**Background**

Small fabrication shops weld frames, brackets and pipe joints in short runs. They need a six-axis robot arm for MIG welding that stands beside the fixture and carries its own wire feeder and spool. The operator runs the machines itself and pays for every repair. A collision, a worn cable or a flat battery should therefore cost a cheap piece and an hour, not a casting.

The maker is a machine builder with a foundry. Its mills reach little over half a metre, and it can pay for only a few moulds.

**Goals**

- Reach 1,468 mm from the base axis to the wrist centre.
- Carry 6 kg at the tool flange, torch included, with load moments of 10 N m about the fourth and fifth axes and 3 N m about the sixth.
- Turn at 230°/s on the first three axes, 430°/s on the next two and 630°/s on the last.
- Swing ±168° at the base and ±190° at the flange.
- Return the wire tip to within ±0.1 mm.
- Work in corners and round pipes without the torch cable catching on the work.

**Constraints**

- 1,000 a year, to sell at about $9,000 without cabinet, power source, feeder and torch.
- At most 220 kg ready to weld, with a full spool.
- Protection IP56, among spatter and grinding dust.
- Welding current 350 A at 60% duty. The torch cable is about 16 mm thick.
- Wire spool to ISO 544, S 300, up to 103 mm wide and 18 kg.
- Existing floor plates have four M16 bolts on a 270 mm square.
- Torch mounts have a 55 mm register and six M4 screws on a 48 mm circle.
- The existing cabinet drives 220 V servo motors.

## Design

**Reach, and what it costs at the shoulder**

The worst load is the arm stretched out level with 6 kg on it, so I size the shoulder first. I set the second axis 170 mm in front of the first and 430 mm above the floor. From there the lower arm is 605 mm long. The forearm's axis runs 200 mm above the elbow joint and 663 mm forward, so the reach is 170 + 605 + √(663² + 200²) = 1,468 mm. With the shoulder straight over the base axis, the lever would grow from 1,298 to 1,468 mm, 13% more, and the first motor would lose its place.

I estimate 70 kg beyond the shoulder, centred 0.73 m out: 70 × 9.81 × 0.73 = 500 N m. A spring balancer would take much of that, but it adds cost and another wearing piece. I hold the arm with the drive alone: a 1.8 kW motor through a 121:1 cycloidal reducer, rated 500 N m with 1,250 N m at the peak. That serves the price and leaves no rated margin at full stretch.

Weight far out is therefore dear. One kilogram in the forearm, 1.1 m from the shoulder, costs 11 N m, so the large bodies from the elbow outward are cast aluminium. The lower arm lies close in, and an aluminium one of the same section would bend about 2.4 times as much, so it is ductile iron with 7 mm walls. Its closed waist is 106 mm wide and sees roughly 20 MPa at the drive's peak. The cable windows at its ends are open sections, their stress is still to be worked out, and their stiffness is still to be measured.

The spool could ride on the elbow beside the feeder. Full, it would add 18 × 9.81 × 0.6 = 106 N m to a shoulder that has none to spare. It goes on the turret, and a lined hose takes the wire up to the feeder.

The feeder has a gasketed hood over its rolls and tension levers, since open rolls would miss IP56 and could catch a finger. The hood adds about 0.25 kg, and the feeder's bracket pays for it. In steel the bracket would weigh 1.20 kg; in 4 mm aluminium it weighs 0.41 kg, and under 150 N it sees roughly 10 MPa.

The elbow joint needs about 42 kg × 9.81 × 0.36 m = 148 N m. A 750 W motor and a 107.7:1 reducer give 205. The base axis lifts nothing. I estimate 80 kg m² with the arm stretched, so the drive's 1,200 N m peak brings it to 230°/s in about 0.27 s. Its 1.5 kW motor stands off the axis and drives through a centre gear, 108.5:1 in all, which leaves the middle free for cables.

**Getting the cable through the wrist**

A torch cable slung outside the forearm is simple to change, but it is what catches in a corner. I run it from the feeder through the fourth axis, under the forearm's arch and out through a 40 mm bore in the flange.

The fourth axis gets a hollow strain-wave unit with a 46 mm bore, driven by a belt from a 200 W motor beside it. It gives 29 N m against 10 N m of load and about 1.5 N m from the wrist itself. Its crossed-roller bearing also carries the forearm, some 77 N m of tilt.

A similar hollow unit at the flange would be easy to buy, but this one is 142 mm across and the fork is 112 mm wide inside. The last axis therefore runs by belt, bevel pair and a spur pinion on a ring gear round the bore, 36.9:1, with gears that are cut in-house or bought from stock. It gives 10 N m against 3. The tooth force is 10 N m / 0.0344 m = 291 N on a thin ring. I make the ring in 31CrMoV9 and nitride it, since a quench would distort it. I estimate only 7% of flank margin at the rating, and that needs a life test. The flanks at the 18 N m peak are still to be calculated.

The fifth axis has a strain-wave unit in one fork side and a ball bearing in the other. It gives 15 N m against 11.5. A motor on its axis would stand 94 mm out from the fork, so both 100 W wrist motors lie crosswise in the forearm's back, 221 and 312 mm behind the wrist.

Play at the flange comes from 0.032 mm in the spur mesh and 0.02 mm in the bevels, 4 minutes of arc together. With 15 mm of wire out, the tip stands 85 mm off the axis, so that is about ±0.05 mm. An eccentric bush and shims set both meshes.

**Leads that twist**

The base harness and the welding lead rise through a steel tube with a PTFE liner. Each has 600 mm free, so ±168° is 280° a metre. One thick 70 mm² cable would be too stiff for that, so the current runs in ten 6 mm² leads, greased in a slack braid. At 270 A effective they give off more than 20 W a metre. The motor and encoder wires beside them are insulated in PTFE or FEP, good for 200 °C.

The torch cable takes the turns of the fourth and sixth axes together, ±380° over 872 mm. It is a wearing part. A collet on the feeder grips its jacket and keeps the twist off the power pin.

**Castings, and the few moulds**

At 1,000 sets a year and this price, I don't want dies for bodies of this size. The base, turret, lower arm, elbow and forearm are sand cast, with 1 to 3° of draft on most walls and about 2.5 mm of stock on machined faces. The lower arm is 760 mm long, beyond the mills, so its reducer seats are roughed on a router and ground true to each other. The wrist body is small and crowded, so it is investment cast. Gears, shafts and flanges are turned, and brackets are laser cut and folded.

The motor hood and spool cover are vacuum formed on cheap tools. The shoulder motor's cover has flutes and a plug slot, and gets one of the few moulds.

Motors, reducers, bearings, belts, feeder and torch are bought. The shoulder and elbow use the same input gear, and the wrist motors are alike.

**What a crash breaks**

The first three axes end on soft steel pins in polyurethane sleeves, just past the controller's limits. The base pin is 25 mm thick, and the turret's lug meets it 42 mm above its seat. It bends fully at 355 MPa × 25³/6 = 925 N m, which is 22 kN there. The drive's peak puts only about 7 kN on it. But at full speed the stretched arm brings ½ × 80 × 4.01² = 643 J, and the pin takes only about 450 J in bending 28°. The stop needs more stroke, or a stouter pin and lug. A puller thread draws the bent pin.

**Building and mending it**

The first reducer and its centre gear go into the turret, which is lowered onto the base and bolted from below. The cable tube, standpipe and first motor follow, then the shoulder drive, lower arm, elbow, forearm and wrist. The harnesses are laid while the clamps, junction dome and connector panel are still off, and slit silicone blocks then close round the finished bundles.

Nine screws a side open the wrist belts. The feeder's hood is screwed on, and comes off for the rolls, the levers and the front foot screws. The encoder cell changes from outside the panel. Each large reducer has a grease inlet and outlet on opposite sides. The first reducer is the bad job: the turret must come off.

**Against the brief**

- Reach: met, 1,468 mm.
- Payload: the wrist moments are met at 29, 15 and 10 N m. At the 10 N m asked for, the full 6 kg may be centred 70 mm in front of the flange. The shoulder uses its whole rating at full stretch, on an estimated mass, so the 6 kg isn't shown there. The arm must lose weight or get a larger reducer, and continuous duty there is to be tested.
- Speeds: the gearing allows them. The fastest motor turns at 4,780 rpm of its 5,000. Cycle times under load are to be tested.
- Swing: met. The base stop meets at 169.5°, and the flange has ±190°.
- Repeatability: missed as drawn when the tip returns from either side. Gear play at the flange alone uses half the allowance, and the base gears add (0.18/75 + 0.15/38.1) / 32.54 × 1,468 / 2 = ±0.14 mm at full reach. They must be cut with less play, and the arm then tested.
- Cable clear of the work: to be tested at full wrist bend. The torch cable runs through the arm, but the fork is open above and below, and the cable can bow out there. The wire hose still stands out behind the robot in a wide loop.
- Mass: likely but not proven. I estimate 187 kg with a part-used spool and about 199 kg with a full one, against 220. The pieces are to be summed and the first robot weighed.
- IP56: to be tested, on the arm and at the wire feeder. The hood closes the feeder's rolls. Its control plug stands outside the hood and isn't a sealed kind, so it is to be covered with silicone sealant once the wiring is tested; that isn't in the model yet. The turret's tub and the lower arm drain instead of sealing, and hold only sealed motors and plugs, and insulated leads.
- Welding current: the copper is sized for it. I expect about 80 °C, to be tested.
- Spool, floor bolts, torch mount and 220 V motors: met.
- Cheap repairs in an hour: not met for a full-speed crash at the base, until its stop can take the 643 J. Changing a stop pin, the torch cable, a harness and the cell is still to be timed.
- Price: not costed. Doing without a balancer, sand casting the bodies and gearing the last axis ourselves all serve it.

design.py (build123d, millimetres) builds the pieces and their assembly, and ends with product, the parts list, where each made piece names the folder of its shop programs. Its other words: bodies: what moves as one, the first standing still; joins: how the copies of a body hold; joints: a tree, each at 0 in the pose drawn; holds_by: the pair that keeps a setting, or hand, or load; couples: gears, screws, belts and cables; cables: drawn only; order: each copy with the way it comes from, and how far; show: about six seconds of the product at work; stands: false if it is held, hung or bolted down; mounted: what a wall, door or bench holds; carries: the load of its use; yearly: how many are made in a year; spec: the ratings, loads, sizes and flows of such a product; drives: what moves each axis; tools: tool points with their payload; harnesses: wires and cables with their ends, holds and runs, cut to length. Part 1 of 5:

FILE: design.py
"""Six-axis hollow-wrist MIG welding arm, 6 kg, 1,468 mm reach, with feeder, torch and wire spool."""

import functools
import math
from typing import NamedTuple

from build123d import *


# ---------------------------------------------------------------- axes and pose
SHOULDER_X, SHOULDER_Z = 170, 430  # J2, from J1 and the floor
ARM_LENGTH = 605  # J2 to J3
ELBOW_RISE = 200  # J3 to the axis of J4
FOREARM_LENGTH = 663  # J3 to the wrist centre, along J4
FLANGE_X = 100  # wrist centre to the tool flange
LEAN, WRIST_DOWN = 21, 74

SHOULDER, ELBOW, BARREL, WRIST, CENTRE = (SHOULDER_X, SHOULDER_Z), (0, ARM_LENGTH), (0, ELBOW_RISE), (FOREARM_LENGTH, 0), (0, 0)
ON_FLOOR = Location()
ON_ARM = Pos(SHOULDER_X, 0, SHOULDER_Z) * Rot(0, -LEAN, 0)
ON_ELBOW = ON_ARM * Pos(0, 0, ARM_LENGTH)
ON_FOREARM = ON_ELBOW * Pos(0, 0, ELBOW_RISE)
ON_WRIST = ON_FOREARM * Pos(FOREARM_LENGTH, 0, 0) * Rot(0, WRIST_DOWN, 0)

# ---------------------------------------------------------------- shop sizes
DRAFT = 1.5  # degrees, on sand castings
STOCK = 2.5  # on cast faces that are machined
LEAD_IN = 0.5  # chamfer on seats and spigots
EDGE_BREAK = 0.3  # on cut edges that a hand meets; where a milled face runs out into a large casting's skin, it is dressed by hand before painting
SPIGOT_PLAY, TIGHT, SLIP = 0.1, 0.01, 0.01  # of a reducer in its seat; of a ball bearing on its shaft (k5) and in its bore (H7)
PITCH = {3: 0.5, 4: 0.7, 5: 0.8, 6: 1, 8: 1.25, 10: 1.5, 12: 1.75}  # ISO 261
CLEAR = {3: 3.4, 4: 4.5, 5: 5.5, 6: 6.6, 8: 9, 10: 11}  # ISO 273
CAP_HEAD = {3: (5.5, 2.5), 4: (7, 3), 5: (8.5, 4), 6: (10, 5), 8: (13, 6), 10: (16, 8)}  # ISO 4762: head, key
BUTTON_HEAD = {3: (5.7, 2), 4: (7.6, 2.5), 5: (9.5, 3), 6: (10.5, 4)}  # ISO 7380
DRILL_POINT = 140
PIPE_D, PIPE_PITCH = 13.157, 1.337  # R1/4, ISO 7
BACKLASH, GEAR_EDGE, GEAR_ROOT = 0.06, 0.3, 1  # of the module, on each gear; chamfer and root radius on gear blanks
O_RING_CORD, O_RING_GROOVE, GASKET_T = 2, 1.55, 0.5
PLUGS = {"M23 6": (28, 28, 12), "Micro-Fit 2x3": (9.9, 6.9, 6), "Micro-Fit 2x4": (12.9, 6.9, 6), "Micro-Fit 2x5": (15.9, 6.9, 6), "M12 power 6": (18, 18, 9), "M12 8": (15, 15, 9)}  # across, thick, depth in the socket
OVERRUN = 2.5
J1_RANGE, J2_RANGE, J3_RANGE = (-168, 168), (-50, 170), (-78, 150)


def polar(r, angle, about=CENTRE):
    return about[0] + r * math.cos(math.radians(angle)), about[1] + r * math.sin(math.radians(angle))


def bolt_circle(d, count, start=0, about=CENTRE):
    return [polar(d / 2, start + 360 * k / count, about) for k in range(count)]


def both_sides(half):
    """Corners on one side of the first axis, then their mirror images, as one loop."""
    return [*half, *[(u, -v, *rest) for u, v, *rest in reversed(half)]]


def filleted(corners):
    """An outline is a loop of circles (u, v, radius), anticlockwise, joined by tangents; hollows have a negative radius. This gives it from corners (u, v, fillet)."""
    loop = []
    for k, (u, v, r) in enumerate(corners):
        back, on = ((Vector(*corners[(k + step) % len(corners)][:2]) - Vector(u, v)).normalized() for step in (-1, 1))
        sine = on.cross(back).Z
        centre = Vector(u, v) + (back + on) * (r / abs(sine))
        loop.append((centre.X, centre.Y, math.copysign(r, sine)))
    return loop


def bowed(*items):
    """An outline in which a plain number between two circles is the radius of a long arc that joins them."""
    loop = list(items)
    for k, r in enumerate(items):
        if not isinstance(r, tuple):
            a, b = items[k - 1], items[(k + 1) % len(items)]
            to_a, to_b, span = math.hypot(r - a[2], 6), math.hypot(r - b[2], 6), math.dist(a[:2], b[:2])
            swing = math.copysign(math.acos((to_a**2 + span**2 - to_b**2) / (2 * to_a * span)), r)
            loop[k] = (*polar(to_a, math.degrees(math.atan2(b[1] - a[1], b[0] - a[0]) + swing), a), r)
    return loop


def oblong(u0, u1, v0, v1, r):
    return filleted([(u0, v0, r), (u1, v0, r), (u1, v1, r), (u0, v1, r)])


def grown(outline, by):
    return [(u, v, r + by) for u, v, r in outline]


# Machined features. side: where the tool comes from; level: the face's coordinate on that axis; places are (y, z), (x, z) or (x, y).
class Flat(NamedTuple):
    name: str
    side: str
    level: float
    outline: list
    height: float = 2 * STOCK  # of what is cut away
    hollow: float = 0  # only a band this wide inside the outline has metal


class Seat(NamedTuple):
    name: str
    side: str
    level: float
    at: tuple
    d: float
    depth: float
    cored: float = 0  # diameter that is open before
    fit: bool = False  # finished to IT7, with a lead-in
    in_line: bool = False  # finished from the far side, together with the seat that it must line up with


class Holes(NamedTuple):
    name: str
    side: str
    level: float
    places: list
    d: float
    depth: float
    kind: str = "drill"  # drill, flat (counterbore), ream, tap, tap through


class Port(NamedTuple):
    """A hole at any angle, drilled in a jig, and reamed, or tapped if it has a pitch."""
    at: tuple
    along: tuple
    d: float
    depth: float
    pitch: float = 0
    thread: float = 0
    reamed: bool = False


class Gear(NamedTuple):
    module: float
    teeth: int
    start: float
    end: float
    shift: float = 0
    backlash: float = BACKLASH


class Key(NamedTuple):
    """DIN 6885 A, on +x of its shaft."""
    width: float
    length: float
    floor: float  # of the shaft's keyseat, from the axis
    middle: float


class Stop(NamedTuple):
    """A soft steel pin in a polyurethane sleeve. It holds the drive's peak torque, bends in a crash at speed, and is then renewed."""
    d: float
    sunk: float
    buffer: float
    puller: int
    height: float = 24


MAIN_STOP, ELBOW_STOP = Stop(25, 36, 32, 8), Stop(16, 24, 22, 5)  # they bend at 925 and 240 N m, and take 450 and 115 J within 28 degrees
BASE_STOP = MAIN_STOP._replace(height=55)  # long, so that it bends before the turret's lug does


class Sheet(NamedTuple):
    t: float
    outline: list
    holes: list
    bends: tuple = ()  # v of each line at which it is folded up square
    radius: float = 0
    tapped: tuple = ()
    lips: tuple = ()  # u of each line at which it is folded down square
    broken: float = 0  # chamfer on both edges of its outline


def circles(places, d):
    return [[(u, v, d / 2)] for u, v in places]


def slots(places, d, travel):
    return [[(u - travel / 2, v, d / 2), (u + travel / 2, v, d / 2)] for u, v in places]


def radial(side, level, about, r, angle):
    """A place on a round that lies along that axis, and the way in from there."""
    order = {"X": (2, 0, 1), "Y": (0, 2, 1), "Z": (0, 1, 2)}[side]
    return [tuple(point[k] for k in order) for point in ((*polar(r, angle, about), level), (*polar(-1, angle), 0))]


def zero_hole(*where):
    """One of two holes 4 H7 either side of a joint. A gauge with two pins enters both when the axis stands at its zero."""
    return Port(*radial(*where), 4, 5, reamed=True)


def stop_socket(stop, at, along):
    return Port(tuple(at), along, stop.d, stop.sunk + 0.5, reamed=True)


def stop_steps(stop):
    return [(stop.d + 0.04, -stop.sunk, stop.height)]  # ground s6, for a reamed H7 hole


def puller_thread(stop):
    return Holes("thread for the puller", "+Z", stop.height, [CENTRE], stop.puller, stop.puller + 2, "tap")


def grease_port(at, along, depth, thread=13):
    """For an R1/4 plug. Each reducer has one on either side, so that new grease drives the old through it and out."""
    return Port(tuple(at), along, PIPE_D, depth, PIPE_PITCH, thread)


def mesh_distance(a, b):
    return a.module * (a.teeth + b.teeth) / 2


def tip_d(gear):
    return gear.module * (gear.teeth + 2 + 2 * gear.shift)


def stepped(outside, inside=(), edge=LEAD_IN, root=0):
    """A turned profile (diameter, z) from steps (diameter, from, to), with every outer corner chamfered and a root radius at high shoulders."""
    ends = lambda steps: [(d, z) for d, *span in steps for z in span]
    loop = ends(outside) + (ends(inside) or [(0, outside[0][1]), (0, outside[-1][2])])[::-1]
    profile = []
    for k, (d, z) in enumerate(loop):
        back, on = (Vector(loop[(k + step) % len(loop)][0] / 2 - d / 2, loop[(k + step) % len(loop)][1] - z) for step in (-1, 1))
        if d and on.cross(back).Z > 0 and min(back.length, on.length) > 2 * edge:
            profile += [(d + 2 * edge * arm.X / arm.length, z + edge * arm.Y / arm.length) for arm in (back, on)]
        else:
            profile.append((d, z, root) if root and k < 2 * len(outside) and abs(back.X + on.X) > 3.2 else (d, z))
    return profile


class Motor(NamedTuple):
    square: float
    length: float  # with brake and encoder
    corners: float
    pilot: float
    pcd: float
    screw: int
    flange: float
    shaft: float
    reach: float


MOTOR_130 = Motor(130, 132, 165, 110, 145, 8, 14, 19, 40)
MOTOR_130_LONG = MOTOR_130._replace(length=140)
MOTOR_80 = Motor(80, 156, 104, 70, 90, 6, 9, 19, 40)
MOTOR_60 = Motor(60, 108, 80, 50, 70, 5, 7, 14, 32)
MOTOR_40 = Motor(40, 94, 54, 30, 46, 4, 6, 8, 24)
PILOT_H, SHAFT_SHOULDER, TERMINAL_H = 3, 7, 10
MOTOR_KEYS = {19: Key(6, 20, 6, 20), 14: Key(5, 14, 4, 23.5), 8: Key(3, 14, 2.2, 13.5)}  # by shaft
J5_KEY, J6_KEY, KEY_ROOM = MOTOR_KEYS[8]._replace(middle=43.5), Key(2, 10, 2.8, 25.5), 0.2
KEYWAY_REACH = 12.3  # DIN 6885 for a shaft of 19


class Cycloid(NamedTuple):
    od: float
    pcd: float
    bolts: int
    bolt: int
    seat: float  # of the case's flange, from the output face
    body: float
    carrier: float
    out_pcd: float
    out_bolt: int
    planet: Gear


J2_UNIT = Cycloid(165, 151, 16, 6, 18, 135, 132, 104, 8, Gear(0.9, 54, 4, 11))
J3_UNIT = Cycloid(133, 122, 12, 5, 26, 112, 107, 84, 6, Gear(0.9, 48, 16, 23))
CYCLOID_LENGTH, CYCLOID_PINS, CYCLOID_SPIGOT, CASE_PILOT = 62, 40, 60, 10
CRANKS = (60, 180, 300)
INPUT_GEAR, INPUT_HUB, INPUT_KEYWAY_END = Gear(0.9, 18, 67, 77), 34, 35
KEYWAY_RELIEF = Port((INPUT_HUB / 2, 0, INPUT_KEYWAY_END), (-1, 0, 0), 8, 10)  # the slotting tool runs out into this cross hole
J1_OD, J1_BODY, J1_CARRIER, J1_FLANGE, J1_LENGTH, J1_PINS = 222, 182, 176, (20, 50), 58, 52
J1_CASE_BOLTS, J1_DECK_BOLTS = bolt_circle(206, 8, 22.5), bolt_circle(140, 9)
J1_PLANET, J1_SUN, J1_WHEEL, J1_PINION = Gear(1.25, 37, 59.5, 68.5), Gear(1.25, 61, 11.5, 21.5), Gear(1.5, 100, 34, 46), Gear(1.5, 30, 23, 40.5)
J1_BEARING, J1_SEAL = (60, 78, 10), (50, 62, 5)
J1_BORE = 67  # as ordered: a tube anvil passes it and backs the inner ring of the reducer's bearing while the centre gear is pressed in
WAVE_WASHER, WAVE_ROOM = (71, 77, 0.4, 2.1), 1.5  # bore, outside, strip and free height; it takes up the scatter of 0.2 over the centre gear's bearings
O_RINGS = {"J1 carrier": 113, "J1 case": 186, "output": 64, "tube": 52.5, "standpipe": 68.5, "J4 plate": 57, "sleeve": 44}  # bores
WAVE_RATIO = 50
J4_OD, J4_BODY, J4_BORE, J4_FLANGE, J4_SEAT, J4_INPUT, J4_SPIGOT, J4_GROOVE = 142, 115, 46, 18, 55, 63, 80, (-35, -32.3)
J4_OUT_BOLTS, J4_CASE_BOLTS, J4_IN_BOLTS = bolt_circle(130, 12, 15), bolt_circle(100, 8, 22.5), bolt_circle(72, 6)
J5_OD, J5_BODY, J5_OUT, J5_SPIGOT, J5_FLANGE = 80, 62, 52, 20, (30, 36)
J5_CASE_BOLTS, J5_OUT_BOLTS, J5_DOWEL = bolt_circle(72, 6, 30), [polar(21, a) for a in (72, 108, 252, 288)], (-21, 0)
# The thin ring gear of J6 is gas nitrided after hobbing, so that its flanks are hard and no quench distorts it; its pinion is case hardened
J6_PINION, J6_RING = Gear(0.8, 14, 43.5, 53.5, 0.4, 0.02), Gear(0.8, 86, 44, 53, -0.4, 0.02)
BEVEL_PINION, BEVEL_WHEEL, BEVEL_FACE = Gear(1, 18, 9.2, 16.2, 0, 0.01), Gear(1, 27, 6.5, 13.7, 0, 0.01), 5.5  # their ends are measured from the apex
BEVEL_BORE, BEVEL_FLAT, BEVEL_HUB = 7, 3, 12
BEVEL_TURN = 2.14  # brings a gap of the pinion to the wheel's tooth
SHIM, END_WASHER = (7, 13, 0.3), (3.2, 9, 0.8)  # DIN 988, ISO 7093
SMALL_BEARING, TRUNNION_BEARING, FLANGE_BEARING = (8, 22, 7), (50, 65, 7), (50, 66, 8)
REAR_SEAL, FRONT_SEAL, J4_SEAL = (45, 52, 4), (60, 72, 7), (44, 60, 7)


class Belt(NamedTuple):
    pitch: float  # HTD
    teeth: int
    driver: int
    follower: int


J4_BELT, J5_BELT, J6_BELT, BELT_WIDTH = Belt(5, 82, 30, 40), Belt(3, 180, 24, 32), Belt(3, 257, 18, 72), 9
SET_SCREW_Z = -8.8  # in a pulley's hub, from the belt's middle
HTD = {3: (0.38, 1.28, 2, 0.8), 5: (0.57, 2.2, 3.2, 1.2)}  # pitch line over the pulley, groove depth and width, belt's back


def pitch_r(belt, teeth):
    return teeth * belt.pitch / (2 * math.pi)


def belt_span(belt):
    free = belt.pitch * (belt.teeth - (belt.driver + belt.follower) / 2)
    return (free + math.sqrt(free**2 - 8 * pitch_r(belt, belt.follower - belt.driver) ** 2)) / 4


def motor_holes(motor, about=CENTRE):
    return bolt_circle(motor.pcd, 4, 45, about)


def output_holes(unit, about=CENTRE):
    return [polar(unit.out_pcd / 2, crank + 60 + step, about) for crank in CRANKS for step in (-17, 0, 17)]


# ---------------------------------------------------------------- base
DRUM_D, DRUM_TOP = 320, 178
PLATE_HALF, PLATE_UNDER, PLATE_TOP, FOOT_TOP = 168, 5, 24, 29
FOOT = filleted([(86, 142, 6), (142, 86, 6), (172, 96, 6), (172, 142, 8), (142, 172, 8), (96, 172, 6)])
FLOOR_PITCH, FLOOR_HOLE = 270, 18  # for M16 bolts
FLOOR_HOLES = bolt_circle(FLOOR_PITCH * math.sqrt(2), 4, 45)
EYE_BOLTS = bolt_circle(382, 4, 34)  # M12 for DIN 580 eye bolts, by which the folded robot is slung
BOX_BACK, BOX_TOP = -312, 140
BOX = filleted(both_sides([(BOX_BACK - 5, -135, 8), (-236, -135, 24), (-208, -70, 22), (-110, -70, 12)]))
BOX_LIP, BOX_LIP_TOP = filleted(both_sides([(BOX_BACK - 4, -139, 8), (-233, -139, 28), (-205, -74, 18), (-110, -74, 12)])), 13
BOX_ROOM = filleted(both_sides([(BOX_BACK + 14, -119, 10), (-249, -119, 10), (-219, -57, 34), (-90, -57, 10)]))
BOX_MOUTH = oblong(-114, 114, 27, 120, 10)
DECK_UNDER, DECK_TOP, CELLAR_D, WELL_D = 82, 100, 272, 294  # the deck carries the J1 reducer
J1_STOP, J1_STOP_Z = (-175, 0), 122
J1_STOP_BOSS = oblong(J1_STOP[0] - 27, -150, -32, 32, 14)
TROUGH, TROUGH_FLOOR = oblong(J1_STOP[0] - 23, -120, -42, 90, 8), J1_STOP_Z + 2  # behind the drum: the stop pin bends along it either way, and it drains to the left
TROUGH_BED, TROUGH_UNDER = oblong(J1_STOP[0] - 35, -80, -75, 75, 6), TROUGH_FLOOR - 10
TUBE_SCREWS, TUBE_PILOT = bolt_circle(74, 4, 45), 56
PAN_Z, PAN_TOP = 8.6, 7  # the gasket between them is squeezed by a fifth
PAN = [(0, 0, 156), *both_sides([(-153, 91, -20), (-194, 91, -20), (-252, 111, 23), (-302, 126, 8)])]
PAN_SEAT = grown([*PAN[:4], *[(BOX_BACK, y, r) for _, y, r in PAN[4:6]], *PAN[6:]], 1.5)  # runs out under the connector panel
PAN_SCREWS = [*[polar(148, a) for a in range(-150, 151, 30)], *both_sides([(-180, 63.5), (-228, 96), (-272, 126), (-304, 80)]), (-304, 0)]
PANEL_SCREWS = [(y, z) for y in (-122, -42, 42, 122) for z in (17, 130)]
BASE_EARTH, EARTH_WASHER, EARTH_LUG = (-54, 0), 0.6, 0.8
EARTH_BAR, EARTH_BAR_SIZE, EARTH_WAYS, EARTH_PITCH = (23, 42), (80, 10, 9), 8, 6.5
EARTH_BAR_SCREWS = [(EARTH_BAR[0] + y, EARTH_BAR[1]) for y in (-34, 34)]
BASE_POSTS = both_sides([(-124, -22)])  # for the clips of the two bundles
BASE_CLAMPS = Holes("clamping holes, plugged afterwards", "+Z", DECK_TOP - 4, bolt_circle(256, 4, 45), 8, 20, "tap through")
BASE_PORTS = [*[Port(*radial("Z", DECK_TOP - 1.5, CENTRE, 158, angle), 7, 20) for angle in (70, 135)], zero_hole("Z", 168, CENTRE, 157, 190)]  # the well drains outward
J1_INLET_Z, J1_INLET_ANGLE, J1_INLET_R = 90, 100, 40  # grease goes in through a rib of the deck, and comes up under the reducer
J1_INLET = grease_port(*radial("Z", J1_INLET_Z, CENTRE, 158.4, J1_INLET_ANGLE), 18)
J1_GREASE_WAYS = [Port(J1_INLET.at, J1_INLET.along, 10, 121), Port((*polar(J1_INLET_R, J1_INLET_ANGLE), DECK_TOP - 1.5), (0, 0, -1), 6, 9)]
BASE_CUTS = [
    *[Flat("foot", "-Z", 0, [(x, y, 54)], STOCK + 0.5) for x, y in FLOOR_HOLES],
    Flat("seat of the floor pan", "-Z", PAN_Z, PAN_SEAT, PAN_Z - PLATE_UNDER + 0.5, 24),
    Seat("cable tube flange", "-Z", DECK_UNDER - 3, CENTRE, 166, 3, 44),
    Seat("cable tube pilot", "-Z", DECK_UNDER, CENTRE, TUBE_PILOT, 26, 44, True, True),
    Holes("reducer bolts", "-Z", DECK_UNDER, J1_DECK_BOLTS, CLEAR[10], 26),
    Holes("cable tube screws and earth screw", "-Z", DECK_UNDER, [*TUBE_SCREWS, BASE_EARTH], 5, 11.5, "tap"),
    Holes("post seats", "-Z", DECK_UNDER - 3, BASE_POSTS, 16, 3, "flat"),
    Holes("posts", "-Z", DECK_UNDER, BASE_POSTS, 6, 12, "tap"),
    Holes("floor pan screws", "-Z", PAN_Z, PAN_SCREWS, 5, 10, "tap"),
    Flat("rim of the drum", "+Z", DRUM_TOP, [(0, 0, DRUM_D / 2 + 4)], STOCK + 0.5, 24),
    Seat("deck", "+Z", DECK_TOP + 6, CENTRE, J1_CARRIER + 14, 3, TUBE_PILOT),
    Seat("reducer seat", "+Z", DECK_TOP + 3, CENTRE, J1_CARRIER, 3, TUBE_PILOT, True),
    Seat("grease gallery", "+Z", DECK_TOP, CENTRE, 2 * J1_INLET_R + 10, 1.5, TUBE_PILOT),
    Holes("floor bolt seats", "+Z", FOOT_TOP + 1, FLOOR_HOLES, 34, 3, "flat"),
    Holes("floor bolts", "-Z", 0, FLOOR_HOLES, FLOOR_HOLE, FOOT_TOP + 1),
    Holes("eye bolts", "-Z", 0, EYE_BOLTS, 12, FOOT_TOP + 1, "tap through"),
    Holes("stop buffer seat", "+Z", DRUM_TOP, [J1_STOP], BASE_STOP.buffer + 1, DRUM_TOP - J1_STOP_Z, "flat"),
    Holes("stop pin", "+Z", J1_STOP_Z, [J1_STOP], BASE_STOP.d, BASE_STOP.sunk + 0.5, "ream"),
    Flat("connector panel face", "-X", BOX_BACK, oblong(-145, 145, -5, 150, 4), 6),
]
PANEL_THREADS = Holes("connector panel screws", "-X", BOX_BACK, PANEL_SCREWS, 5, 9, "tap")
FLOOR_PAN_T, BOARD_AT, BOARD_SIZE, BOARD_LIFT, BOARD_T = 3, (-264, 0), (56, 110), 12, 1.6
BOARD_HOLES = [(x, y) for x in (-23, 9) for y in (-50, 50)]
FLOOR_PAN = Sheet(FLOOR_PAN_T, PAN, circles(PAN_SCREWS, CLEAR[5]) + circles([(BOARD_AT[0] + x, y) for x, y in BOARD_HOLES], CLEAR[3]))
PAN_GASKET = Sheet(2, PAN, [[*grown(PAN[:4], -14), *both_sides([(-292, 115, 5)]), *grown(PAN[6:], -14)], *circles(PAN_SCREWS, CLEAR[5])])
POWER_SOCKET, POWER_SOCKET_SCREWS = (0, 84), [(y, 84 + z) for y in (-51.5, 51.5) for z in (-16, 16)]  # housing size 16 B
ROUND_SOCKETS = {"signal": ((-86, 92), 25), "feeder": ((-86, 50), 20), "weld": ((84, 92), 32), "gas": ((84, 50), 16), "cell": ((-42, 46), 25)}  # place and hole
CELL_D, CELL_LENGTH, CELL_TOP, CELL_CAP_THREAD = 14.5, 50.5, 8, 20  # size AA, under a screw cap outside the panel
PANEL = Sheet(5, oblong(-133, 133, 8, 139, 5), [*circles(PANEL_SCREWS, CLEAR[5]), oblong(-43, 43, 66, 102, 3), *[[(*at, d / 2 + 0.2)] for at, d in ROUND_SOCKETS.values()]],
              tapped=(Holes("socket screws", "+Z", 5, POWER_SOCKET_SCREWS, 4, 5, "tap through"), Holes("earth bar screws", "+Z", 5, EARTH_BAR_SCREWS, 5, 5, "tap through")))
PANEL_GASKET = Sheet(1, PANEL.outline, [BOX_MOUTH, *circles(PANEL_SCREWS, CLEAR[5])])
TUBE_GROOVE, TUBE_BORE, TUBE_TOP = (4, 6.7), 44, 142
CABLE_TUBE = stepped([(90, -6, 0), (TUBE_PILOT - 0.04, 0, TUBE_GROOVE[0]), (TUBE_PILOT - 2 * O_RING_GROOVE, *TUBE_GROOVE), (TUBE_PILOT - 0.04, TUBE_GROOVE[1], 11), (J1_SEAL[0], 11, TUBE_TOP)],
                     [(TUBE_BORE, -6, TUBE_TOP)], 0.9)
CABLE_TUBE_CUTS = [Holes("flange screws", "-Z", -6, TUBE_SCREWS, CLEAR[5], 7)]
TUBE_LINER = stepped([(TUBE_BORE - 0.2, -9, TUBE_TOP), (49, TUBE_TOP, TUBE_TOP + 2.7)], [(40, -9, TUBE_TOP + 2.7)], 0.7)  # keeps the bundles off the steel; the standpipe shuts its collar in
CENTRE_GEAR_Z = DECK_TOP + J1_LENGTH - J1_BEARING[2]
WHEEL_SEAT, WHEEL_HUB = 66, 25
CENTRE_GEAR = ([(60.02, 0, 10), (66, 10, J1_SUN.start), (tip_d(J1_SUN), J1_SUN.start, J1_SUN.end), (72, J1_SUN.end, WHEEL_HUB),
                (WHEEL_SEAT + 0.06, WHEEL_HUB, 48), (60.02, 48, 58)], [(53, 0, 58)])
CENTRE_WHEEL = ([(84, WHEEL_HUB, J1_WHEEL.start), (tip_d(J1_WHEEL), J1_WHEEL.start, J1_WHEEL.end)], [(WHEEL_SEAT, WHEEL_HUB, J1_WHEEL.end)])  # pressed on after hobbing
PINION_STEPS = ([(36, SHAFT_SHOULDER, J1_PINION.start), (tip_d(J1_PINION), J1_PINION.start, J1_PINION.end)], [(19, SHAFT_SHOULDER, J1_PINION.end)])
INPUT_STEPS = ([(34, SHAFT_SHOULDER, 48), (13.8, 48, INPUT_GEAR.start), (tip_d(INPUT_GEAR), INPUT_GEAR.start, INPUT_GEAR.end)], [(19, SHAFT_SHOULDER, 42), (0, 42, INPUT_GEAR.end)])

# ---------------------------------------------------------------- turret
TURRET_UNDER, TURRET_D, TURRET_RIM, SKIRT_D = DRUM_TOP + 2.5, 314, 208, 232
TURRET_SEAT = DECK_TOP + J1_FLANGE[1]
TUB_FLOOR, TUB_TOP, TUB_WALL, TUB_DRAFT, TUB_SKIN = 218, 314, 8, 2.6, 0.2
TUB = filleted([(8, -112, 20), (82, -30, 16), (83, 0, 60), (78, 176, 22), (-96, 176, 30), (-132, 110, 40), (-135, 0, 90), (-88, -112, 44)])
J1_MOTOR = (0, mesh_distance(J1_WHEEL, J1_PINION))
CHEEK_R, CHEEK_NEAR, CHEEK_FAR = 93, -24, 66
CHEEK = bowed((*SHOULDER, CHEEK_R), (84, 196, 8), (130, 198, 10), 300)
CHEEK_POCKET = filleted([(96, 226, 10), (166, 226, 10), (214, 290, 60), (238, 350, 6), (170, 332, 70), (96, 350, 8)])
STOP_RIB = filleted([(104, 200, 6), (138, 202, 6), (152, 240, 8), (129, 308, 6), (95, 306, 6)])
RIB_STEP = filleted([(130, 236, 3), (156, 243, 3), (145, 276, 3), (120, 270, 3)])
J2_LUG = (86, 54)  # face of the lug on the lower arm's back: from its middle, and along it
REAR_STOP = polar(J2_LUG[0] + MAIN_STOP.buffer / 2, J2_RANGE[1] + OVERRUN + 90, polar(J2_LUG[1], J2_RANGE[1] + OVERRUN, SHOULDER))  # the pin that it comes down on
REAR_STOP_SOCKET = stop_socket(MAIN_STOP, (REAR_STOP[0], CHEEK_NEAR, REAR_STOP[1]), (0, 1, 0))
J1_LUG = filleted([(161, 164, 2), (176, 164, 3), (176, 212, 6), (150, 226, 2), (150, 184, 2), (161, 184, 2)])
LEDGE_Y, SPOOL_PAD_Y, J2_MOTOR_Y = -158, 188, 48
J2_FACE, J3_FACE = -32, -48  # where the reducers' outputs meet the arm
CONDUIT_WINDOW, WINDOW_IN, WINDOW_RIM, WINDOW_OUT = [(-104, 246, 19), (-26, 246, 22)], -40, -120, -135
BOOT_WALL, BOOT_GRIP = 3.5, 1  # rubber boot in that window
J2_LEAD_HOLE, J2_LEAD_BUSH = (12, 294), (6.5, 20, 14)  # from the tub into the pocket of the cheek
LEDGE_SCREWS, SPOOL_SCREWS = [(-130, 200), (-8, 200)], [(x, z) for x in (-30, 40) for z in (212, 266)]
CAN_SCREWS = [polar(81, a) for a in (0, 90, 180)]
BRIDGE_POSTS = [(-50, 8), (50, 8)]
STANDPIPE_SEAT, STANDPIPE_Z = 72, TUB_FLOOR - 8
TURRET_DRAINS = Holes("drains and clamping holes", "-Z", TURRET_UNDER, [(-60, -138), (114, 92), (-112, 66), (-82, 150)], 7, 46)
TURRET_CUTS = [
    Flat("reducer face", "-Z", TURRET_SEAT, [(0, 0, SKIRT_D / 2 + 3), (*J1_MOTOR, 36)], STOCK + 0.5, 50),
    Seat("reducer spigot", "-Z", TURRET_SEAT, CENTRE, J1_BODY, 9, 168, True),
    Seat("gear chamber", "-Z", TURRET_SEAT + 9, CENTRE, 176, 34, 168),
    Seat("roof of the gear chamber", "-Z", TURRET_SEAT + 43, CENTRE, 176, 3, 62),
    Seat("centre gear bearing", "-Z", CENTRE_GEAR_Z + 48, CENTRE, J1_BEARING[1] + SLIP, J1_BEARING[2] + WAVE_ROOM, 62, True),
    Seat("bearing shoulder", "-Z", CENTRE_GEAR_Z + 58 + WAVE_ROOM, CENTRE, 68, 3, 62),
    Holes("reducer bolts", "-Z", TURRET_SEAT, J1_CASE_BOLTS, 10, 17, "tap"),
    Flat("J1 motor face", "+Z", TUB_FLOOR, filleted([(-70, -66, 32), (30, -66, 32), (69, -22, 32), (69, 166, 32), (-70, 166, 32)]), STOCK + 0.5),
    Seat("J1 motor pilot", "+Z", TUB_FLOOR, J1_MOTOR, MOTOR_130.pilot, 4, 0, True),
    Seat("pinion pocket", "+Z", TUB_FLOOR - 4, J1_MOTOR, 54, 46, 46),
    Seat("standpipe", "+Z", TUB_FLOOR, CENTRE, STANDPIPE_SEAT, TUB_FLOOR - STANDPIPE_Z, 62, True),
    Holes("J1 motor screws", "+Z", TUB_FLOOR, motor_holes(MOTOR_130, J1_MOTOR), 8, 13, "tap"),
    Holes("bridge posts", "+Z", TUB_FLOOR, BRIDGE_POSTS, 6, 12, "tap"),
    Seat("J2 flange recess", "-Y", CHEEK_NEAR - 1, SHOULDER, J2_UNIT.od + 3, J2_FACE + J2_UNIT.seat - CHEEK_NEAR + 1, 126),
    Seat("J2 reducer seat", "-Y", J2_FACE + J2_UNIT.seat, SHOULDER, J2_UNIT.body, CASE_PILOT + 1, 100, True),
    Seat("J2 gear chamber", "-Y", J2_FACE + J2_UNIT.seat + CASE_PILOT, SHOULDER, J2_UNIT.body - 1.5, 41, 100),
    Holes("J2 reducer bolts", "-Y", J2_FACE + J2_UNIT.seat, bolt_circle(J2_UNIT.pcd, J2_UNIT.bolts, 0, SHOULDER), 6, 13, "tap"),
    Flat("motor cover face", "+Y", CHEEK_FAR, [(*SHOULDER, CHEEK_R + 4)], STOCK + 0.5),
    Flat("J2 motor face", "+Y", J2_MOTOR_Y, oblong(SHOULDER_X - 68, SHOULDER_X + 68, SHOULDER_Z - 68, SHOULDER_Z + 68, 26), CHEEK_FAR - J2_MOTOR_Y, 36),
    Seat("J2 motor pilot", "+Y", J2_MOTOR_Y, SHOULDER, MOTOR_130.pilot, 12, 100, True, True),
    Holes("J2 motor screws", "+Y", J2_MOTOR_Y, motor_holes(MOTOR_130, SHOULDER), 8, 13, "tap"),
    Holes("motor cover screws", "+Y", CHEEK_FAR, [(SHOULDER_X + u, SHOULDER_Z + v) for u, v in CAN_SCREWS], 5, 11, "tap"),
    Flat("spool bracket pad", "+Y", SPOOL_PAD_Y, oblong(-58, 68, 186, 292, 26), STOCK + 0.5),
    Holes("spool bracket screws", "+Y", SPOOL_PAD_Y, SPOOL_SCREWS, 8, 12, "tap"),
    Flat("conduit bracket ledge", "-Y", LEDGE_Y, [(-140, 200, 26), (4, 200, 26)], STOCK + 0.5),
    Holes("conduit bracket screws", "-Y", LEDGE_Y, LEDGE_SCREWS, 6, 12, "tap"),
]


def on_tub(corner, part_of, out=0):
    """A place for a hood screw, part of the way along the wall after that corner of the tub, and the way into the wall."""
    a, b = TUB[corner], TUB[(corner + 1) % len(TUB)]
    normal = math.degrees(math.atan2(b[1] - a[1], b[0] - a[0]) - math.acos((a[2] - b[2]) / math.dist(a[:2], b[:2])))
    u, v, r = (p + (q - p) * part_of for p, q in zip(a, b))
    slope = math.tan(math.radians(TUB_DRAFT))
    inward = Vector(*polar(-1, normal), -slope).normalized()
    return tuple(Vector(*polar(r + 8 * slope, normal, (u, v)), TUB_TOP - 8) - inward * out), tuple(inward)


TURRET_PORTS = [grease_port(*radial("Z", 192, CENTRE, TURRET_D / 2, 172), 72), grease_port(*radial("Y", 29, SHOULDER, CHEEK_R - 0.8, 112), 27)]  # outlets of J1 and J2
TURRET_ZEROS = [zero_hole("Z", 192, CENTRE, 157.4, 190), zero_hole("Y", -10, SHOULDER, CHEEK_R, 185)]  # J2 is set with the arm upright
HOOD_SCREWS = [(0, 0.5), (7, 0.1), (3, 0.9), (5, 0.5)]
HOOD_THREADS = [Port(*on_tub(*where), 5, TUB_WALL + 5, PITCH[5], TUB_WALL + 3) for where in HOOD_SCREWS]
HOOD_UNDER, HOOD_WALL, HOOD_EDGE = 297, 2.5, 8
HOOD_GAP, HOOD_BUSH = 2.5, (5.3, 7, 15, 1.5)  # the hood floats round the raw tub on a foam strip, under the collars of four bushes: bore, outside, collar and its thickness
HOOD_FOAM, HOOD_FLOAT = 3.5, 0.1  # the strip before it is squeezed, and the room under the collars, since a formed wall varies
HOOD_HOLES = [Port(*on_tub(*where, TUB_SKIN + HOOD_GAP + HOOD_WALL), 10, HOOD_WALL + 1) for where in HOOD_SCREWS]
HOOD_NOTCH = Flat("notch for the cheek", "+X", 73, oblong(-34, CHEEK_FAR + STOCK + 1.5, HOOD_UNDER - 10, 372, 6.2), 18)
HOOD_ROOF = filleted([(-175, 200, 5), (260, 200, 5), (260, 361, 5), (-100, 361, 90), (-175, 300, 5)])  # across the tub, from its right rear
CAN_D, CAN_LENGTH, CAN_WALL = 180, 126, 2.5  # cover of the J2 motor
CAN_CORNER = CAN_WALL / 2  # inside radius along its flutes
CAN_SLOT = filleted([(-21, -10, 3), (21, -10, 3), (15, 76, 8), (-15, 76, 8)])  # for the motor's plugs; its sides lean 4 degrees for the mould's shut-off
THICK_CONDUIT, THIN_CONDUIT, CLIP_T = 25, 20, 1.5
GRIP = {THICK_CONDUIT: 13, THIN_CONDUIT: 13.7}  # bore of the cushions and seals, which squeeze the bundles of 13.3 and 14 themselves
THICK_GLAND, THIN_GLAND = (-46, 246), (-102, 246)
BRACKET_UNDER = 190
CONDUIT_BRACKET = Sheet(3, filleted([(-2, 0, 5), (140, 0, 5), (140, 20, 5), (128, 60, 20), (128, 130, 4), (14, 130, 4), (14, 60, 20), (-2, 20, 5)]),
                        [*circles([(-x, z - BRACKET_UNDER) for x, z in LEDGE_SCREWS], CLEAR[6]), *[[(-x, z - BRACKET_UNDER, 16.2)] for x, z in (THICK_GLAND, THIN_GLAND)]], (92,), 3)
POST_LENGTH, SHORT_POST = 60, 40
BRIDGE_Z = TUB_FLOOR + SHORT_POST
# The standpipe turns with the turret, carries the lip seal, and with its bung shuts the base off from the tub. The bridge holds it down, and by a flat against turning
STANDPIPE_NECK, STANDPIPE_FLAT, STANDPIPE_BORE, STANDPIPE_TOP, STANDPIPE_GROOVE = 52, 24, 42, 302, (STANDPIPE_Z + 2.3, STANDPIPE_Z + 5)
STANDPIPE = stepped([(STANDPIPE_SEAT - 0.04, STANDPIPE_Z, STANDPIPE_GROOVE[0]), (STANDPIPE_SEAT - 2 * O_RING_GROOVE, *STANDPIPE_GROOVE), (STANDPIPE_SEAT - 0.04, STANDPIPE_GROOVE[1], TUB_FLOOR - 0.3),
                     (62, TUB_FLOOR - 0.3, BRIDGE_Z - 0.2), (STANDPIPE_NECK, BRIDGE_Z - 0.2, STANDPIPE_TOP)],
                    [(J1_SEAL[1], STANDPIPE_Z, STANDPIPE_Z + J1_SEAL[2]), (52, STANDPIPE_Z + J1_SEAL[2], DECK_UNDER + TUBE_TOP + 3), (STANDPIPE_BORE, DECK_UNDER + TUBE_TOP + 3, STANDPIPE_TOP)])
STANDPIPE_CUTS = [Flat("flat for the bridge", "+X", STANDPIPE_FLAT, oblong(-22, 22, BRIDGE_Z - 0.2, STANDPIPE_TOP + 12, 10.5), 2.5)]
TRUNK_WAY, WELD_WAY, BUNG_LENGTH, SLIT = (0, -9, 16), (0, 10, 14), 18, 0.4  # the two ways through the bung: x, y, diameter
BRIDGE_HOLE = [(0, 0, STANDPIPE_NECK / 2 + 0.25), *both_sides([(STANDPIPE_FLAT - 0.8, -10.5, 1)])]
CABLE_BRIDGE = Sheet(3, [(-50, 8, 10), (0, -3, 32), (50, 8, 10), (0, 0, 31.5)], [*circles(BRIDGE_POSTS, CLEAR[6]), BRIDGE_HOLE])

# ---------------------------------------------------------------- wire spool
SPOOL_AT, SPOOL_TILT = (-52, 455), 20
ON_SPOOL = Pos(SPOOL_AT[0], SPOOL_PAD_Y, SPOOL_AT[1]) * Rot(0, -SPOOL_TILT, 0) * Location(Plane((0, 0, 0), (-1, 0, 0), (0, 1, 0)))
SPOOL_D, SPOOL_WIDTH, SPOOL_BORE, SPOOL_Z = 300, 100, 50.5, 12  # ISO 544, S 300
HUB_D = 50  # takes every bore that ISO 544 allows, 50.5 to 53
SPOOL_HOLES = [tuple((ON_SPOOL.inverse() * Pos(x, SPOOL_PAD_Y, z)).position)[:2] for x, z in SPOOL_SCREWS]
GUIDE_U, GUIDE_V, SPOOL_BEND, SPOOL_EDGE, SPOOL_LIP = 118, 255, 200, -52, -64
SPOOL_BRACKET = Sheet(6, filleted([(SPOOL_EDGE, -302, 5), (84, -250, 8), (50, -120, 60), (50, 127, 40), (140, 175, 10), (140, 289, 8), (SPOOL_EDGE, 289, 8),
                                   (SPOOL_EDGE, 168, 3), (-94, 168, 10), (-94, -90, 10), (SPOOL_EDGE, -90, 3)]),
                      [*circles(SPOOL_HOLES, CLEAR[8]), [(0, 0, CLEAR[10] / 2)], [(GUIDE_U, GUIDE_V, 8.2)]], (SPOOL_BEND,), 8, lips=(SPOOL_LIP,), broken=EDGE_BREAK)
SPOOL_COVER_D, SPOOL_COVER_RIM, SPOOL_COVER_TOP, SPOOL_COVER_WALL = 332, 28, 134.2, 2.2
WIRE_OUTLET = Flat("outlet for the wire", "+X", 150, oblong(-38, 38, SPOOL_COVER_RIM - 10, 98, 6.2), 17)  # passes it from a full and from an empty spool
OUTLET_ANGLE, WINDING_D = 41, 236  # toward the guide
SPINDLE_END = SPOOL_COVER_TOP - SPOOL_COVER_WALL - 2
SPINDLE = stepped([(40, SPOOL_BRACKET.t, SPOOL_Z - 3), (19.9, SPOOL_Z - 3, SPINDLE_END)])
SPINDLE_FLAT, COLLAR_SCREW_Z = 8, 104  # a screw in the collar slides along the flat and keeps the collar from turning
SPINDLE_CUTS = [Holes("bracket screw", "-Z", SPOOL_BRACKET.t, [CENTRE], 10, 22, "tap"), Holes("knob", "+Z", SPINDLE_END, [CENTRE], 8, 18, "tap"),
                Flat("flat for the brake collar", "+X", SPINDLE_FLAT, oblong(-16, 16, COLLAR_SCREW_Z - 7, SPINDLE_END + 8, 6), 3)]
SPOOL_HUB = stepped([(70, SPOOL_Z - 3, SPOOL_Z), (HUB_D, SPOOL_Z, 70)], [(20.2, SPOOL_Z - 3, 70)])
SPOOL_FACE = SPOOL_Z + SPOOL_WIDTH
SPRING_SEAT, COLLAR_END = SPOOL_FACE - 2, SPINDLE_END - 4.5  # the collar still floats on the widest spool, of 103
BRAKE_COLLAR = stepped([(HUB_D, 96, SPOOL_FACE), (70, SPOOL_FACE, SPOOL_FACE + 4), (38, SPOOL_FACE + 4, COLLAR_END)], [(20.2, 96, SPRING_SEAT), (27, SPRING_SEAT, COLLAR_END)])
COLLAR_THREAD = Port((HUB_D / 2, 0, COLLAR_SCREW_Z), (-1, 0, 0), 5, 21, PITCH[5], 19)
SPOOL_SPRING = (2, 26, SPINDLE_END - SPRING_SEAT, 33)  # wire, outside, fitted and free length

# ---------------------------------------------------------------- lower arm
ARM_WALL = 7
# Sections at even steps from J2 to J3: half width, then y of the inner face, of the side creases and of the ridge.
ARM_ROWS = [(85, -38, -82, -88), (82, -40, -85, -97), (74, -45, -95, -112), (65, -53, -113, -130), (58, -62, -130, -146), (54, -69, -138, -153),
            (53, -73, -139, -154), (54, -74, -134, -150), (58, -72, -123, -139), (66, -63, -106, -119), (70, -54, -92, -98)]
SHOULDER_HUB, ELBOW_HUB = -80, -88  # faces under the caps
SHOULDER_SCOOP, ELBOW_SCOOP = [(0, 0, 74), (0, 134, 34)], [(*ELBOW, 59), (0, 497, 34)]
ARM_HOLLOW = (100, 522)  # the cored length
CLIP_SCREW = {THICK_CONDUIT: 20, THIN_CONDUIT: 18}  # from a clip's middle to its screw
RIDGE_PADS = [(190, -141), (450, -151)]  # z and y of the seats for the thin conduit's clips
WINDOW_CLIPS, CLIP_PITCH = [(SHOULDER_HUB, 88, 1), (ELBOW_HUB, 534, -1)], 40  # face, z of the first clip, and the way to the second
CLIP_PLATE_SCREWS = [(-CLIP_SCREW[THICK_CONDUIT], 0), (28, 0)]
CLIP_PLATE = Sheet(6, filleted([(-36, -11, 6), (38, -11, 6), (38, 8, 6), (20, 50, 6), (-28, 50, 6)]), circles(CLIP_PLATE_SCREWS, CLEAR[6]),
                   tapped=(Holes("clip screw", "+Z", 6, [(-CLIP_SCREW[THICK_CONDUIT], CLIP_PITCH)], 6, 6, "tap through"),))
CAP_SPIGOT, CAP_T = 64, 3
SHOULDER_CAP_D, ELBOW_CAP_D = 140, 110
SHOULDER_CAP_SCREWS, ELBOW_CAP_SCREWS = bolt_circle(116, 2, 90), bolt_circle(96, 2, 90)
J2_BUFFER, J2_BUFFER_Y, J2_BUFFER_BOSS = (-4, 140), J2_FACE, 46
# A solid tongue inside the arm and a wide rib outside tie that boss to the hub: 215 MPa when the pin bends, at 60 kN
J2_BUFFER_ROOT, J2_BUFFER_RIB = [(*J2_BUFFER, J2_BUFFER_BOSS / 2 + 3), (J2_BUFFER[0], 84, 42)], 68
J3_BUFFER_R, J3_BUFFER_Y, J3_BUFFER_BOSS = 84, -52, 32
J3_BUFFER = (0, ARM_LENGTH - J3_BUFFER_R)
CAP_RECESS = 22

ARM_PORTS = [grease_port((x, hub + CAP_RECESS, z), (0, 1, 0), face - hub - CAP_RECESS + 2, 16) for (x, z), hub, face in ((CENTRE, SHOULDER_HUB, J2_FACE), (ELBOW, ELBOW_HUB, J3_FACE))]  # inlets under the caps
ARM_ZEROS = [zero_hole("Y", -56, CENTRE, ARM_ROWS[0][0], 185), zero_hole("Y", -72, ELBOW, ARM_ROWS[-1][0], 165)]


def arm_end_cuts(unit, at, inner, scoop, grip, cap_screws, window, ridge):
    (outer, plate_z, _), (clip_z, clip_y) = window, ridge
    return [
        Flat("reducer face", "+Y", inner, [(*at, unit.od / 2 + 4)], 5.5),
        Seat("reducer spigot", "+Y", inner, at, CYCLOID_SPIGOT, 5, 0, True),
        Flat("cap face", "-Y", outer, grown(scoop, -1.5), STOCK + 0.5),
        Seat("cap spigot", "-Y", outer, at, CAP_SPIGOT, 4, CAP_SPIGOT - 8, True),
        Holes("bolt heads", "-Y", outer, output_holes(unit, at), CAP_HEAD[unit.out_bolt][0] + 1, inner - grip - outer, "flat"),
        Holes("reducer bolts", "+Y", inner, output_holes(unit, at), CLEAR[unit.out_bolt], grip + 1),
        Holes("cap screws", "-Y", outer, [(at[0] + u, at[1] + v) for u, v in cap_screws], 5, 9, "tap"),
        Holes("clip plate screws", "-Y", outer, [(u, plate_z) for u, _ in CLIP_PLATE_SCREWS], 6, 14, "tap"),
        Flat("clip seat", "-Y", clip_y, [(-8, clip_z, 12), (24, clip_z, 12)], 6),
        Holes("clip screw", "-Y", clip_y, [(CLIP_SCREW[THIN_CONDUIT], clip_z)], 6, 23, "tap through"),
    ]


J2_GRIP, J3_GRIP = 20, 18
ARM_DRAINS = Holes("drains and clamping holes", "+Y", J2_FACE, [(x, z) for x in (-20, 20) for z in (108, 494)], 7, 52)
TONGUE_DRAINS = Holes("drains beside the tongue", "+Y", -40, [(-52, 104), (52, 104)], 7, 16)
ARM_CUTS = [
    *arm_end_cuts(J2_UNIT, CENTRE, J2_FACE, SHOULDER_SCOOP, J2_GRIP, SHOULDER_CAP_SCREWS, WINDOW_CLIPS[0], RIDGE_PADS[0]),
    *arm_end_cuts(J3_UNIT, ELBOW, J3_FACE, ELBOW_SCOOP, J3_GRIP, ELBOW_CAP_SCREWS, WINDOW_CLIPS[1], RIDGE_PADS[1]),
    Seat("buffer seat", "+Y", J2_BUFFER_Y + 3, J2_BUFFER, J2_BUFFER_BOSS + 4, 3),
    Seat("buffer seat", "+Y", J3_BUFFER_Y + 3, J3_BUFFER, J3_BUFFER_BOSS + 4, 3),
]
ARM_STOP_SOCKETS = [stop_socket(stop, (x, y, z), (0, -1, 0)) for stop, (x, z), y in ((MAIN_STOP, J2_BUFFER, J2_BUFFER_Y), (ELBOW_STOP, J3_BUFFER, J3_BUFFER_Y))]


def cap_profile(d, boss):
    return [(0, -3), (CAP_SPIGOT - 1.2, -3), (CAP_SPIGOT - 0.2, -2.5), (CAP_SPIGOT - 0.2, 0), (d, 0), (d, CAP_T - 1), (d - 2, CAP_T), (boss + 6, CAP_T), (boss, CAP_T + 3), (0, CAP_T + 3)]


SHOULDER_CAP, ELBOW_CAP = cap_profile(SHOULDER_CAP_D, 70), cap_profile(ELBOW_CAP_D, 74)
SHOULDER_CAP_CUTS, ELBOW_CAP_CUTS = ([Holes("screws", "+Z", CAP_T, places, CLEAR[5], CAP_T + 1)] for places in (SHOULDER_CAP_SCREWS, ELBOW_CAP_SCREWS))

# ---------------------------------------------------------------- elbow
NECK_NEAR, NECK_FAR, NECK_R = J3_FACE + J3_UNIT.seat, 44, 72
NECK = bowed((0, 0, NECK_R), -230, (200, 142, 12), (86, 170, 12), (14, 134, -24), (-16, 98, 12))
J3_STOPS = [filleted([(*polar(ELBOW_STOP.buffer / 2 + behind, arm + 90 * hand, polar(along, arm)), 2.5) for along, behind in ((75, -0.5), (95, -0.5), (84, 49), (64, 49))[::hand]])
            for hand, arm in ((1, 270 - J3_RANGE[0] + OVERRUN), (-1, 270 - J3_RANGE[1] - OVERRUN))]  # blocks on the neck, which meet the outer half of the arm's pin
BARREL_D, BARREL_BACK, J4_FACE, CASE_FRONT = 158, 62, 219, 98
J4_MOTOR = (belt_span(J4_BELT), ELBOW_RISE)
J4_BELT_X = 76
BELT_CASE, BELT_ROOM = [(*BARREL, BARREL_D / 2 - 3), (*J4_MOTOR, 54)], [(*BARREL, 46), (*J4_MOTOR, 32)]
BELT_COVER_SCREWS = [*[polar(69, a, BARREL) for a in (80, 180, 280)], *[polar(45, a, J4_MOTOR) for a in (-35, 35)]]
J4_PLATE_SCREWS = [(u, v) for u in (-14, 14) for v in (-42, 42)]
BELT_COVER_DOWELS = [polar(69, 130, BARREL), polar(45, 0, J4_MOTOR)]
DOME_MIDDLE, DOME_SEAM, DOME_TOP, DOME_WALL = (100, 204), -96, -138, 4
DOME = filleted([(34, 142, 42), (152, 136, 36), (166, 262, 48), (52, 274, 46)])
DOME_SCREWS = [(73, 254), (145, 242), (144, 165), (86, 152)]
DOME_GASKET = Sheet(GASKET_T, DOME, [grown(DOME, -22), *circles(DOME_SCREWS, CLEAR[4])])
PEDESTAL_FOOT, PEDESTAL_RIM = filleted([(66, 96, 34), (138, 92, 20), (204, 268, 44), (66, 272, 30)]), 3
SNOUT, SNOUT_WAY = Vector(44, -116, 138), Vector(polar(1, 90 - LEAN)[0], 0, polar(1, 90 - LEAN)[1])  # where the thick conduit enters the dome
DOME_OUTLET = Vector(62, -114, 228)
# Both entries of the dome are open to its seam, so that it goes on over the finished wiring. A slit rubber block in a pocket shuts each
BLOCK_WIDTH, BLOCK_LENGTH, BLOCK_TOP, BLOCK_SQUEEZE, ENTRY_WIDTH = 24, 16, -126, 0.3, 19
ENTRIES = [((SNOUT + 38 * SNOUT_WAY), 90 - LEAN), (DOME_OUTLET, 0)]  # middle of each block, and the angle of the way in
SNOUT_WAYS, WRIST_WAY, FEEDER_WAY = [(0, -115, GRIP[THICK_CONDUIT])], (0, -118, 7.5), (0, -105, 8.5)  # across, y and diameter


def in_entry(entry, start, end, width, r):
    """An outline on the dome's seam, along the way in."""
    middle, angle = entry
    return [(*polar(v, angle + 90, polar(u, angle, (middle.X, middle.Z))), r) for u, v, r in oblong(start, end, -width / 2, width / 2, r)]


SHELF_Z, SHELF_SCREWS = 107, [(x, y) for x in (-14, 4) for y in (-6, 28)]
NECK_ROOM = filleted([(-86, 157, 6), (-30, 124, 12), (-6, 98, 8), (30, 98, 6), (30, 160, 8), (-36, 236, 8), (-86, 236, 8)])
NECK_GLAND, DOME_WAY = (112, 112), (112, 186)  # for the leads of J3 and J4
ELBOW_PUSH_OUTS = Holes("for pushing out the J4 reducer", "+X", J4_FACE - J4_SEAT + 4, bolt_circle(98, 4, 0, BARREL), 6.6, 20)
ELBOW_CUTS = [
    Flat("J3 motor face", "+Y", NECK_FAR, [(0, 0, 60)], STOCK + 0.5),
    Seat("J3 motor pilot", "+Y", NECK_FAR, CENTRE, MOTOR_80.pilot, 23, 60, True, True),
    Holes("J3 motor screws", "+Y", NECK_FAR, motor_holes(MOTOR_80), 6, 13, "tap"),
    Holes("gland seat", "+Y", NECK_FAR + 3, [NECK_GLAND], 34, 3, "flat"),
    Flat("J3 reducer face", "-Y", NECK_NEAR, [(0, 0, NECK_R + 2)], STOCK + 0.5),
    Seat("J3 reducer seat", "-Y", NECK_NEAR, CENTRE, J3_UNIT.body, CASE_PILOT + 1, 104, True),
    Seat("J3 gear chamber", "-Y", NECK_NEAR + CASE_PILOT, CENTRE, J3_UNIT.body - 1.5, 35, 60),
    Holes("J3 reducer bolts", "-Y", NECK_NEAR, bolt_circle(J3_UNIT.pcd, J3_UNIT.bolts), 5, 13, "tap"),
    Flat("dome face", "-Y", DOME_SEAM, grown(DOME, 6), STOCK + 0.5),
    Seat("lead way", "-Y", DOME_SEAM, DOME_WAY, 34, 14),
    Holes("dome screws", "-Y", DOME_SEAM, DOME_SCREWS, 4, 10, "tap"),
    Flat("belt cover face", "-X", BARREL_BACK, grown(BELT_CASE, 5), 36),
    Holes("J4 bolt seats", "-X", J4_FACE - J4_SEAT - 15, [(u, ELBOW_RISE + v) for u, v in J4_CASE_BOLTS], 11, 3, "flat"),
    Holes("belt cover screws", "-X", BARREL_BACK, BELT_COVER_SCREWS, 4, 11, "tap"),
    Holes("belt cover dowels", "-X", BARREL_BACK, BELT_COVER_DOWELS, 4, 6, "ream"),
    Flat("barrel face", "+X", J4_FACE - 1, [(*BARREL, BARREL_D / 2 + 6)], STOCK + 0.5, 20),
    Seat("J4 flange recess", "+X", J4_FACE - 1, BARREL, J4_OD + 4, 26, 106),
    Seat("J4 reducer seat", "+X", J4_FACE - 27, BARREL, J4_BODY, J4_SEAT - 27, 78, True),
    Seat("J4 input bore", "+X", J4_FACE - J4_SEAT, BARREL, 86, 16, 78),
    Holes("J4 reducer bolts", "+X", J4_FACE - J4_SEAT, [(u, ELBOW_RISE + v) for u, v in J4_CASE_BOLTS], CLEAR[5], 13),
    Flat("J4 motor plate face", "+X", CASE_FRONT, oblong(J4_MOTOR[0] - 37, J4_MOTOR[0] + 60, ELBOW_RISE - 66, ELBOW_RISE + 66, 11), STOCK + 0.5),
    Seat("J4 pulley way", "-X", CASE_FRONT - 9, J4_MOTOR, 52, 12, 46),
    Holes("J4 motor plate screws", "+X", CASE_FRONT, [(J4_MOTOR[0] + u, ELBOW_RISE + v) for u, v in J4_PLATE_SCREWS], 5, 12, "tap"),
    Flat("feeder shelf", "+Z", SHELF_Z, oblong(-40, 13, -40, 62, 11), 4),
    Holes("feeder bracket screws", "+Z", SHELF_Z, SHELF_SCREWS, 6, 14, "tap"),
]
ELBOW_PORTS = [grease_port(*radial("Y", 16, CENTRE, NECK_R - 0.4, 185), 18)]  # outlet of J3
ELBOW_ZEROS = [zero_hole("Y", -8, CENTRE, NECK_R, 165), zero_hole("X", 180, BARREL, BARREL_D / 2, 60)]
TOP_PADS, TOP_PAD_Z = [(72, 106), (138, 190)], ELBOW_RISE + 96
TOP_PAD_THREADS = [Port((sum(span) / 2, -4, TOP_PAD_Z), (0, 0, -1), 8, 20, PITCH[8], 16) for span in TOP_PADS]  # for eye bolts or accessories
NECK_THREAD = Port((NECK_GLAND[0], NECK_FAR, NECK_GLAND[1]), (0, -1, 0), 20, 22, 1.5, 18)
DOME_CUTS = [
    Flat("seam", "+Y", DOME_SEAM, grown(DOME, 30), STOCK + 2),
    *[Flat("entry", "+Y", BLOCK_TOP + 2.5, in_entry(entry, start, 22, ENTRY_WIDTH, 8.5), DOME_SEAM - BLOCK_TOP - 2.5) for entry, start in zip(ENTRIES, (-48, -32))],
    *[Flat("pocket for the block", "+Y", BLOCK_TOP, in_entry(entry, -BLOCK_LENGTH / 2, BLOCK_LENGTH / 2, BLOCK_WIDTH, 4.2), DOME_SEAM - BLOCK_TOP) for entry in ENTRIES],
    Holes("screw heads", "-Y", DOME_TOP, DOME_SCREWS, 8, DOME_SEAM - 8 - DOME_TOP, "flat"),
    Holes("screws", "+Y", DOME_SEAM, DOME_SCREWS, CLEAR[4], 9),
]
SNOUT_MOUTH = Port(tuple(SNOUT), tuple(SNOUT_WAY), 32, 14)  # takes the end of the conduit, and stops short of the sealed room
SLEEVE_SCREWS, SLEEVE_FLANGE = bolt_circle(64, 3, 0), 4
COVER_DOWELS = [(u, v - ELBOW_RISE) for u, v in BELT_COVER_DOWELS]
DOWEL_LINE, DOWEL_FIT = math.degrees(math.atan2(COVER_DOWELS[1][1] - COVER_DOWELS[0][1], COVER_DOWELS[1][0] - COVER_DOWELS[0][0])), 4.02
DOWEL_SLOT = [(*polar(travel, DOWEL_LINE, COVER_DOWELS[1]), DOWEL_FIT / 2) for travel in (-1, 1)]  # the near dowel places the cover, the far one only clocks it
BELT_COVER = Sheet(6, [(u, v - ELBOW_RISE, r) for u, v, r in BELT_CASE], [*circles([(u, v - ELBOW_RISE) for u, v in BELT_COVER_SCREWS], 5), [(0, 0, 21)]], tapped=(
    Seat("O-ring seat", "-Z", 0, CENTRE, O_RINGS["sleeve"] + 5, O_RING_GROOVE, 42), Seat("sleeve pilot", "-Z", O_RING_GROOVE, CENTRE, J4_SEAL[0] + 0.04, 5, 42, True),
    Flat("dowel slot", "-Z", 6.3, DOWEL_SLOT, 6.3), Holes("dowel", "-Z", 0, COVER_DOWELS[:1], DOWEL_FIT, 6.5, "ream"), Holes("sleeve posts", "-Z", 0, SLEEVE_SCREWS, 6, 6, "tap through")))
REAR_GASKET = Sheet(GASKET_T, BELT_COVER.outline, [grown(BELT_COVER.outline, -16), *BELT_COVER.holes[:-1], *circles(COVER_DOWELS, 5)])
GUARD_SLEEVE = stepped([(78, -SLEEVE_FLANGE, 0), (J4_SEAL[0], 0, 181)], [(41, -SLEEVE_FLANGE, 181)])
GUARD_SLEEVE_CUTS = [Holes("posts", "-Z", -SLEEVE_FLANGE, SLEEVE_SCREWS, CLEAR[6], 5)]
STEADY_X, STEADY_T = J4_FACE + 4, 4  # a ring in the lip seal's own bore centres the sleeve's free end within 0.1
STEADY_RING = stepped([(J4_SEAL[1] + 0.08, 0, STEADY_T)], [(J4_SEAL[0] + 0.25, 0, STEADY_T)], 0.7)
# The torch cable passes J4 in a tube of its own, and the wrist's leads lie in the ring between it and the sleeve
GUIDE_TUBE, GUIDE_LENGTH, EDGE_BUSH = (23, 25), 260, (21, 8, 2)  # the bush in its mouth: bore, spigot and lip
LEAD_CLIP, LEAD_CLIP_ANGLE = (-92, -36), 40  # where the guide's plate holds the welding lead, and the way that this runs there
LEAD_CLIP_SCREW = polar(CLIP_SCREW[THIN_CONDUIT], LEAD_CLIP_ANGLE - 90, LEAD_CLIP)
GUIDE_PLATE = Sheet(5, [(*SLEEVE_SCREWS[0], 9), (*SLEEVE_SCREWS[1], 9), (*LEAD_CLIP, 10), (*LEAD_CLIP_SCREW, 10), (*SLEEVE_SCREWS[2], 9.5)],
                    [*circles(SLEEVE_SCREWS, CLEAR[6]), [(0, 0, GUIDE_TUBE[1] / 2 + 0.1)]], tapped=(Holes("clip screw", "+Z", 5, [LEAD_CLIP_SCREW], 6, 5, "tap through"),))
J4_PLATE = Sheet(6, oblong(-34, 34, -52, 52, 8), [[(0, 0, MOTOR_60.pilot / 2 + 0.1)], *slots(J4_PLATE_SCREWS, CLEAR[5], 4)], tapped=(
    Seat("O-ring seat", "-Z", 0, CENTRE, O_RINGS["J4 plate"] + 2 * O_RING_CORD, O_RING_GROOVE, MOTOR_60.pilot), Holes("motor screws", "-Z", 0, motor_holes(MOTOR_60), 5, 6, "tap through")))
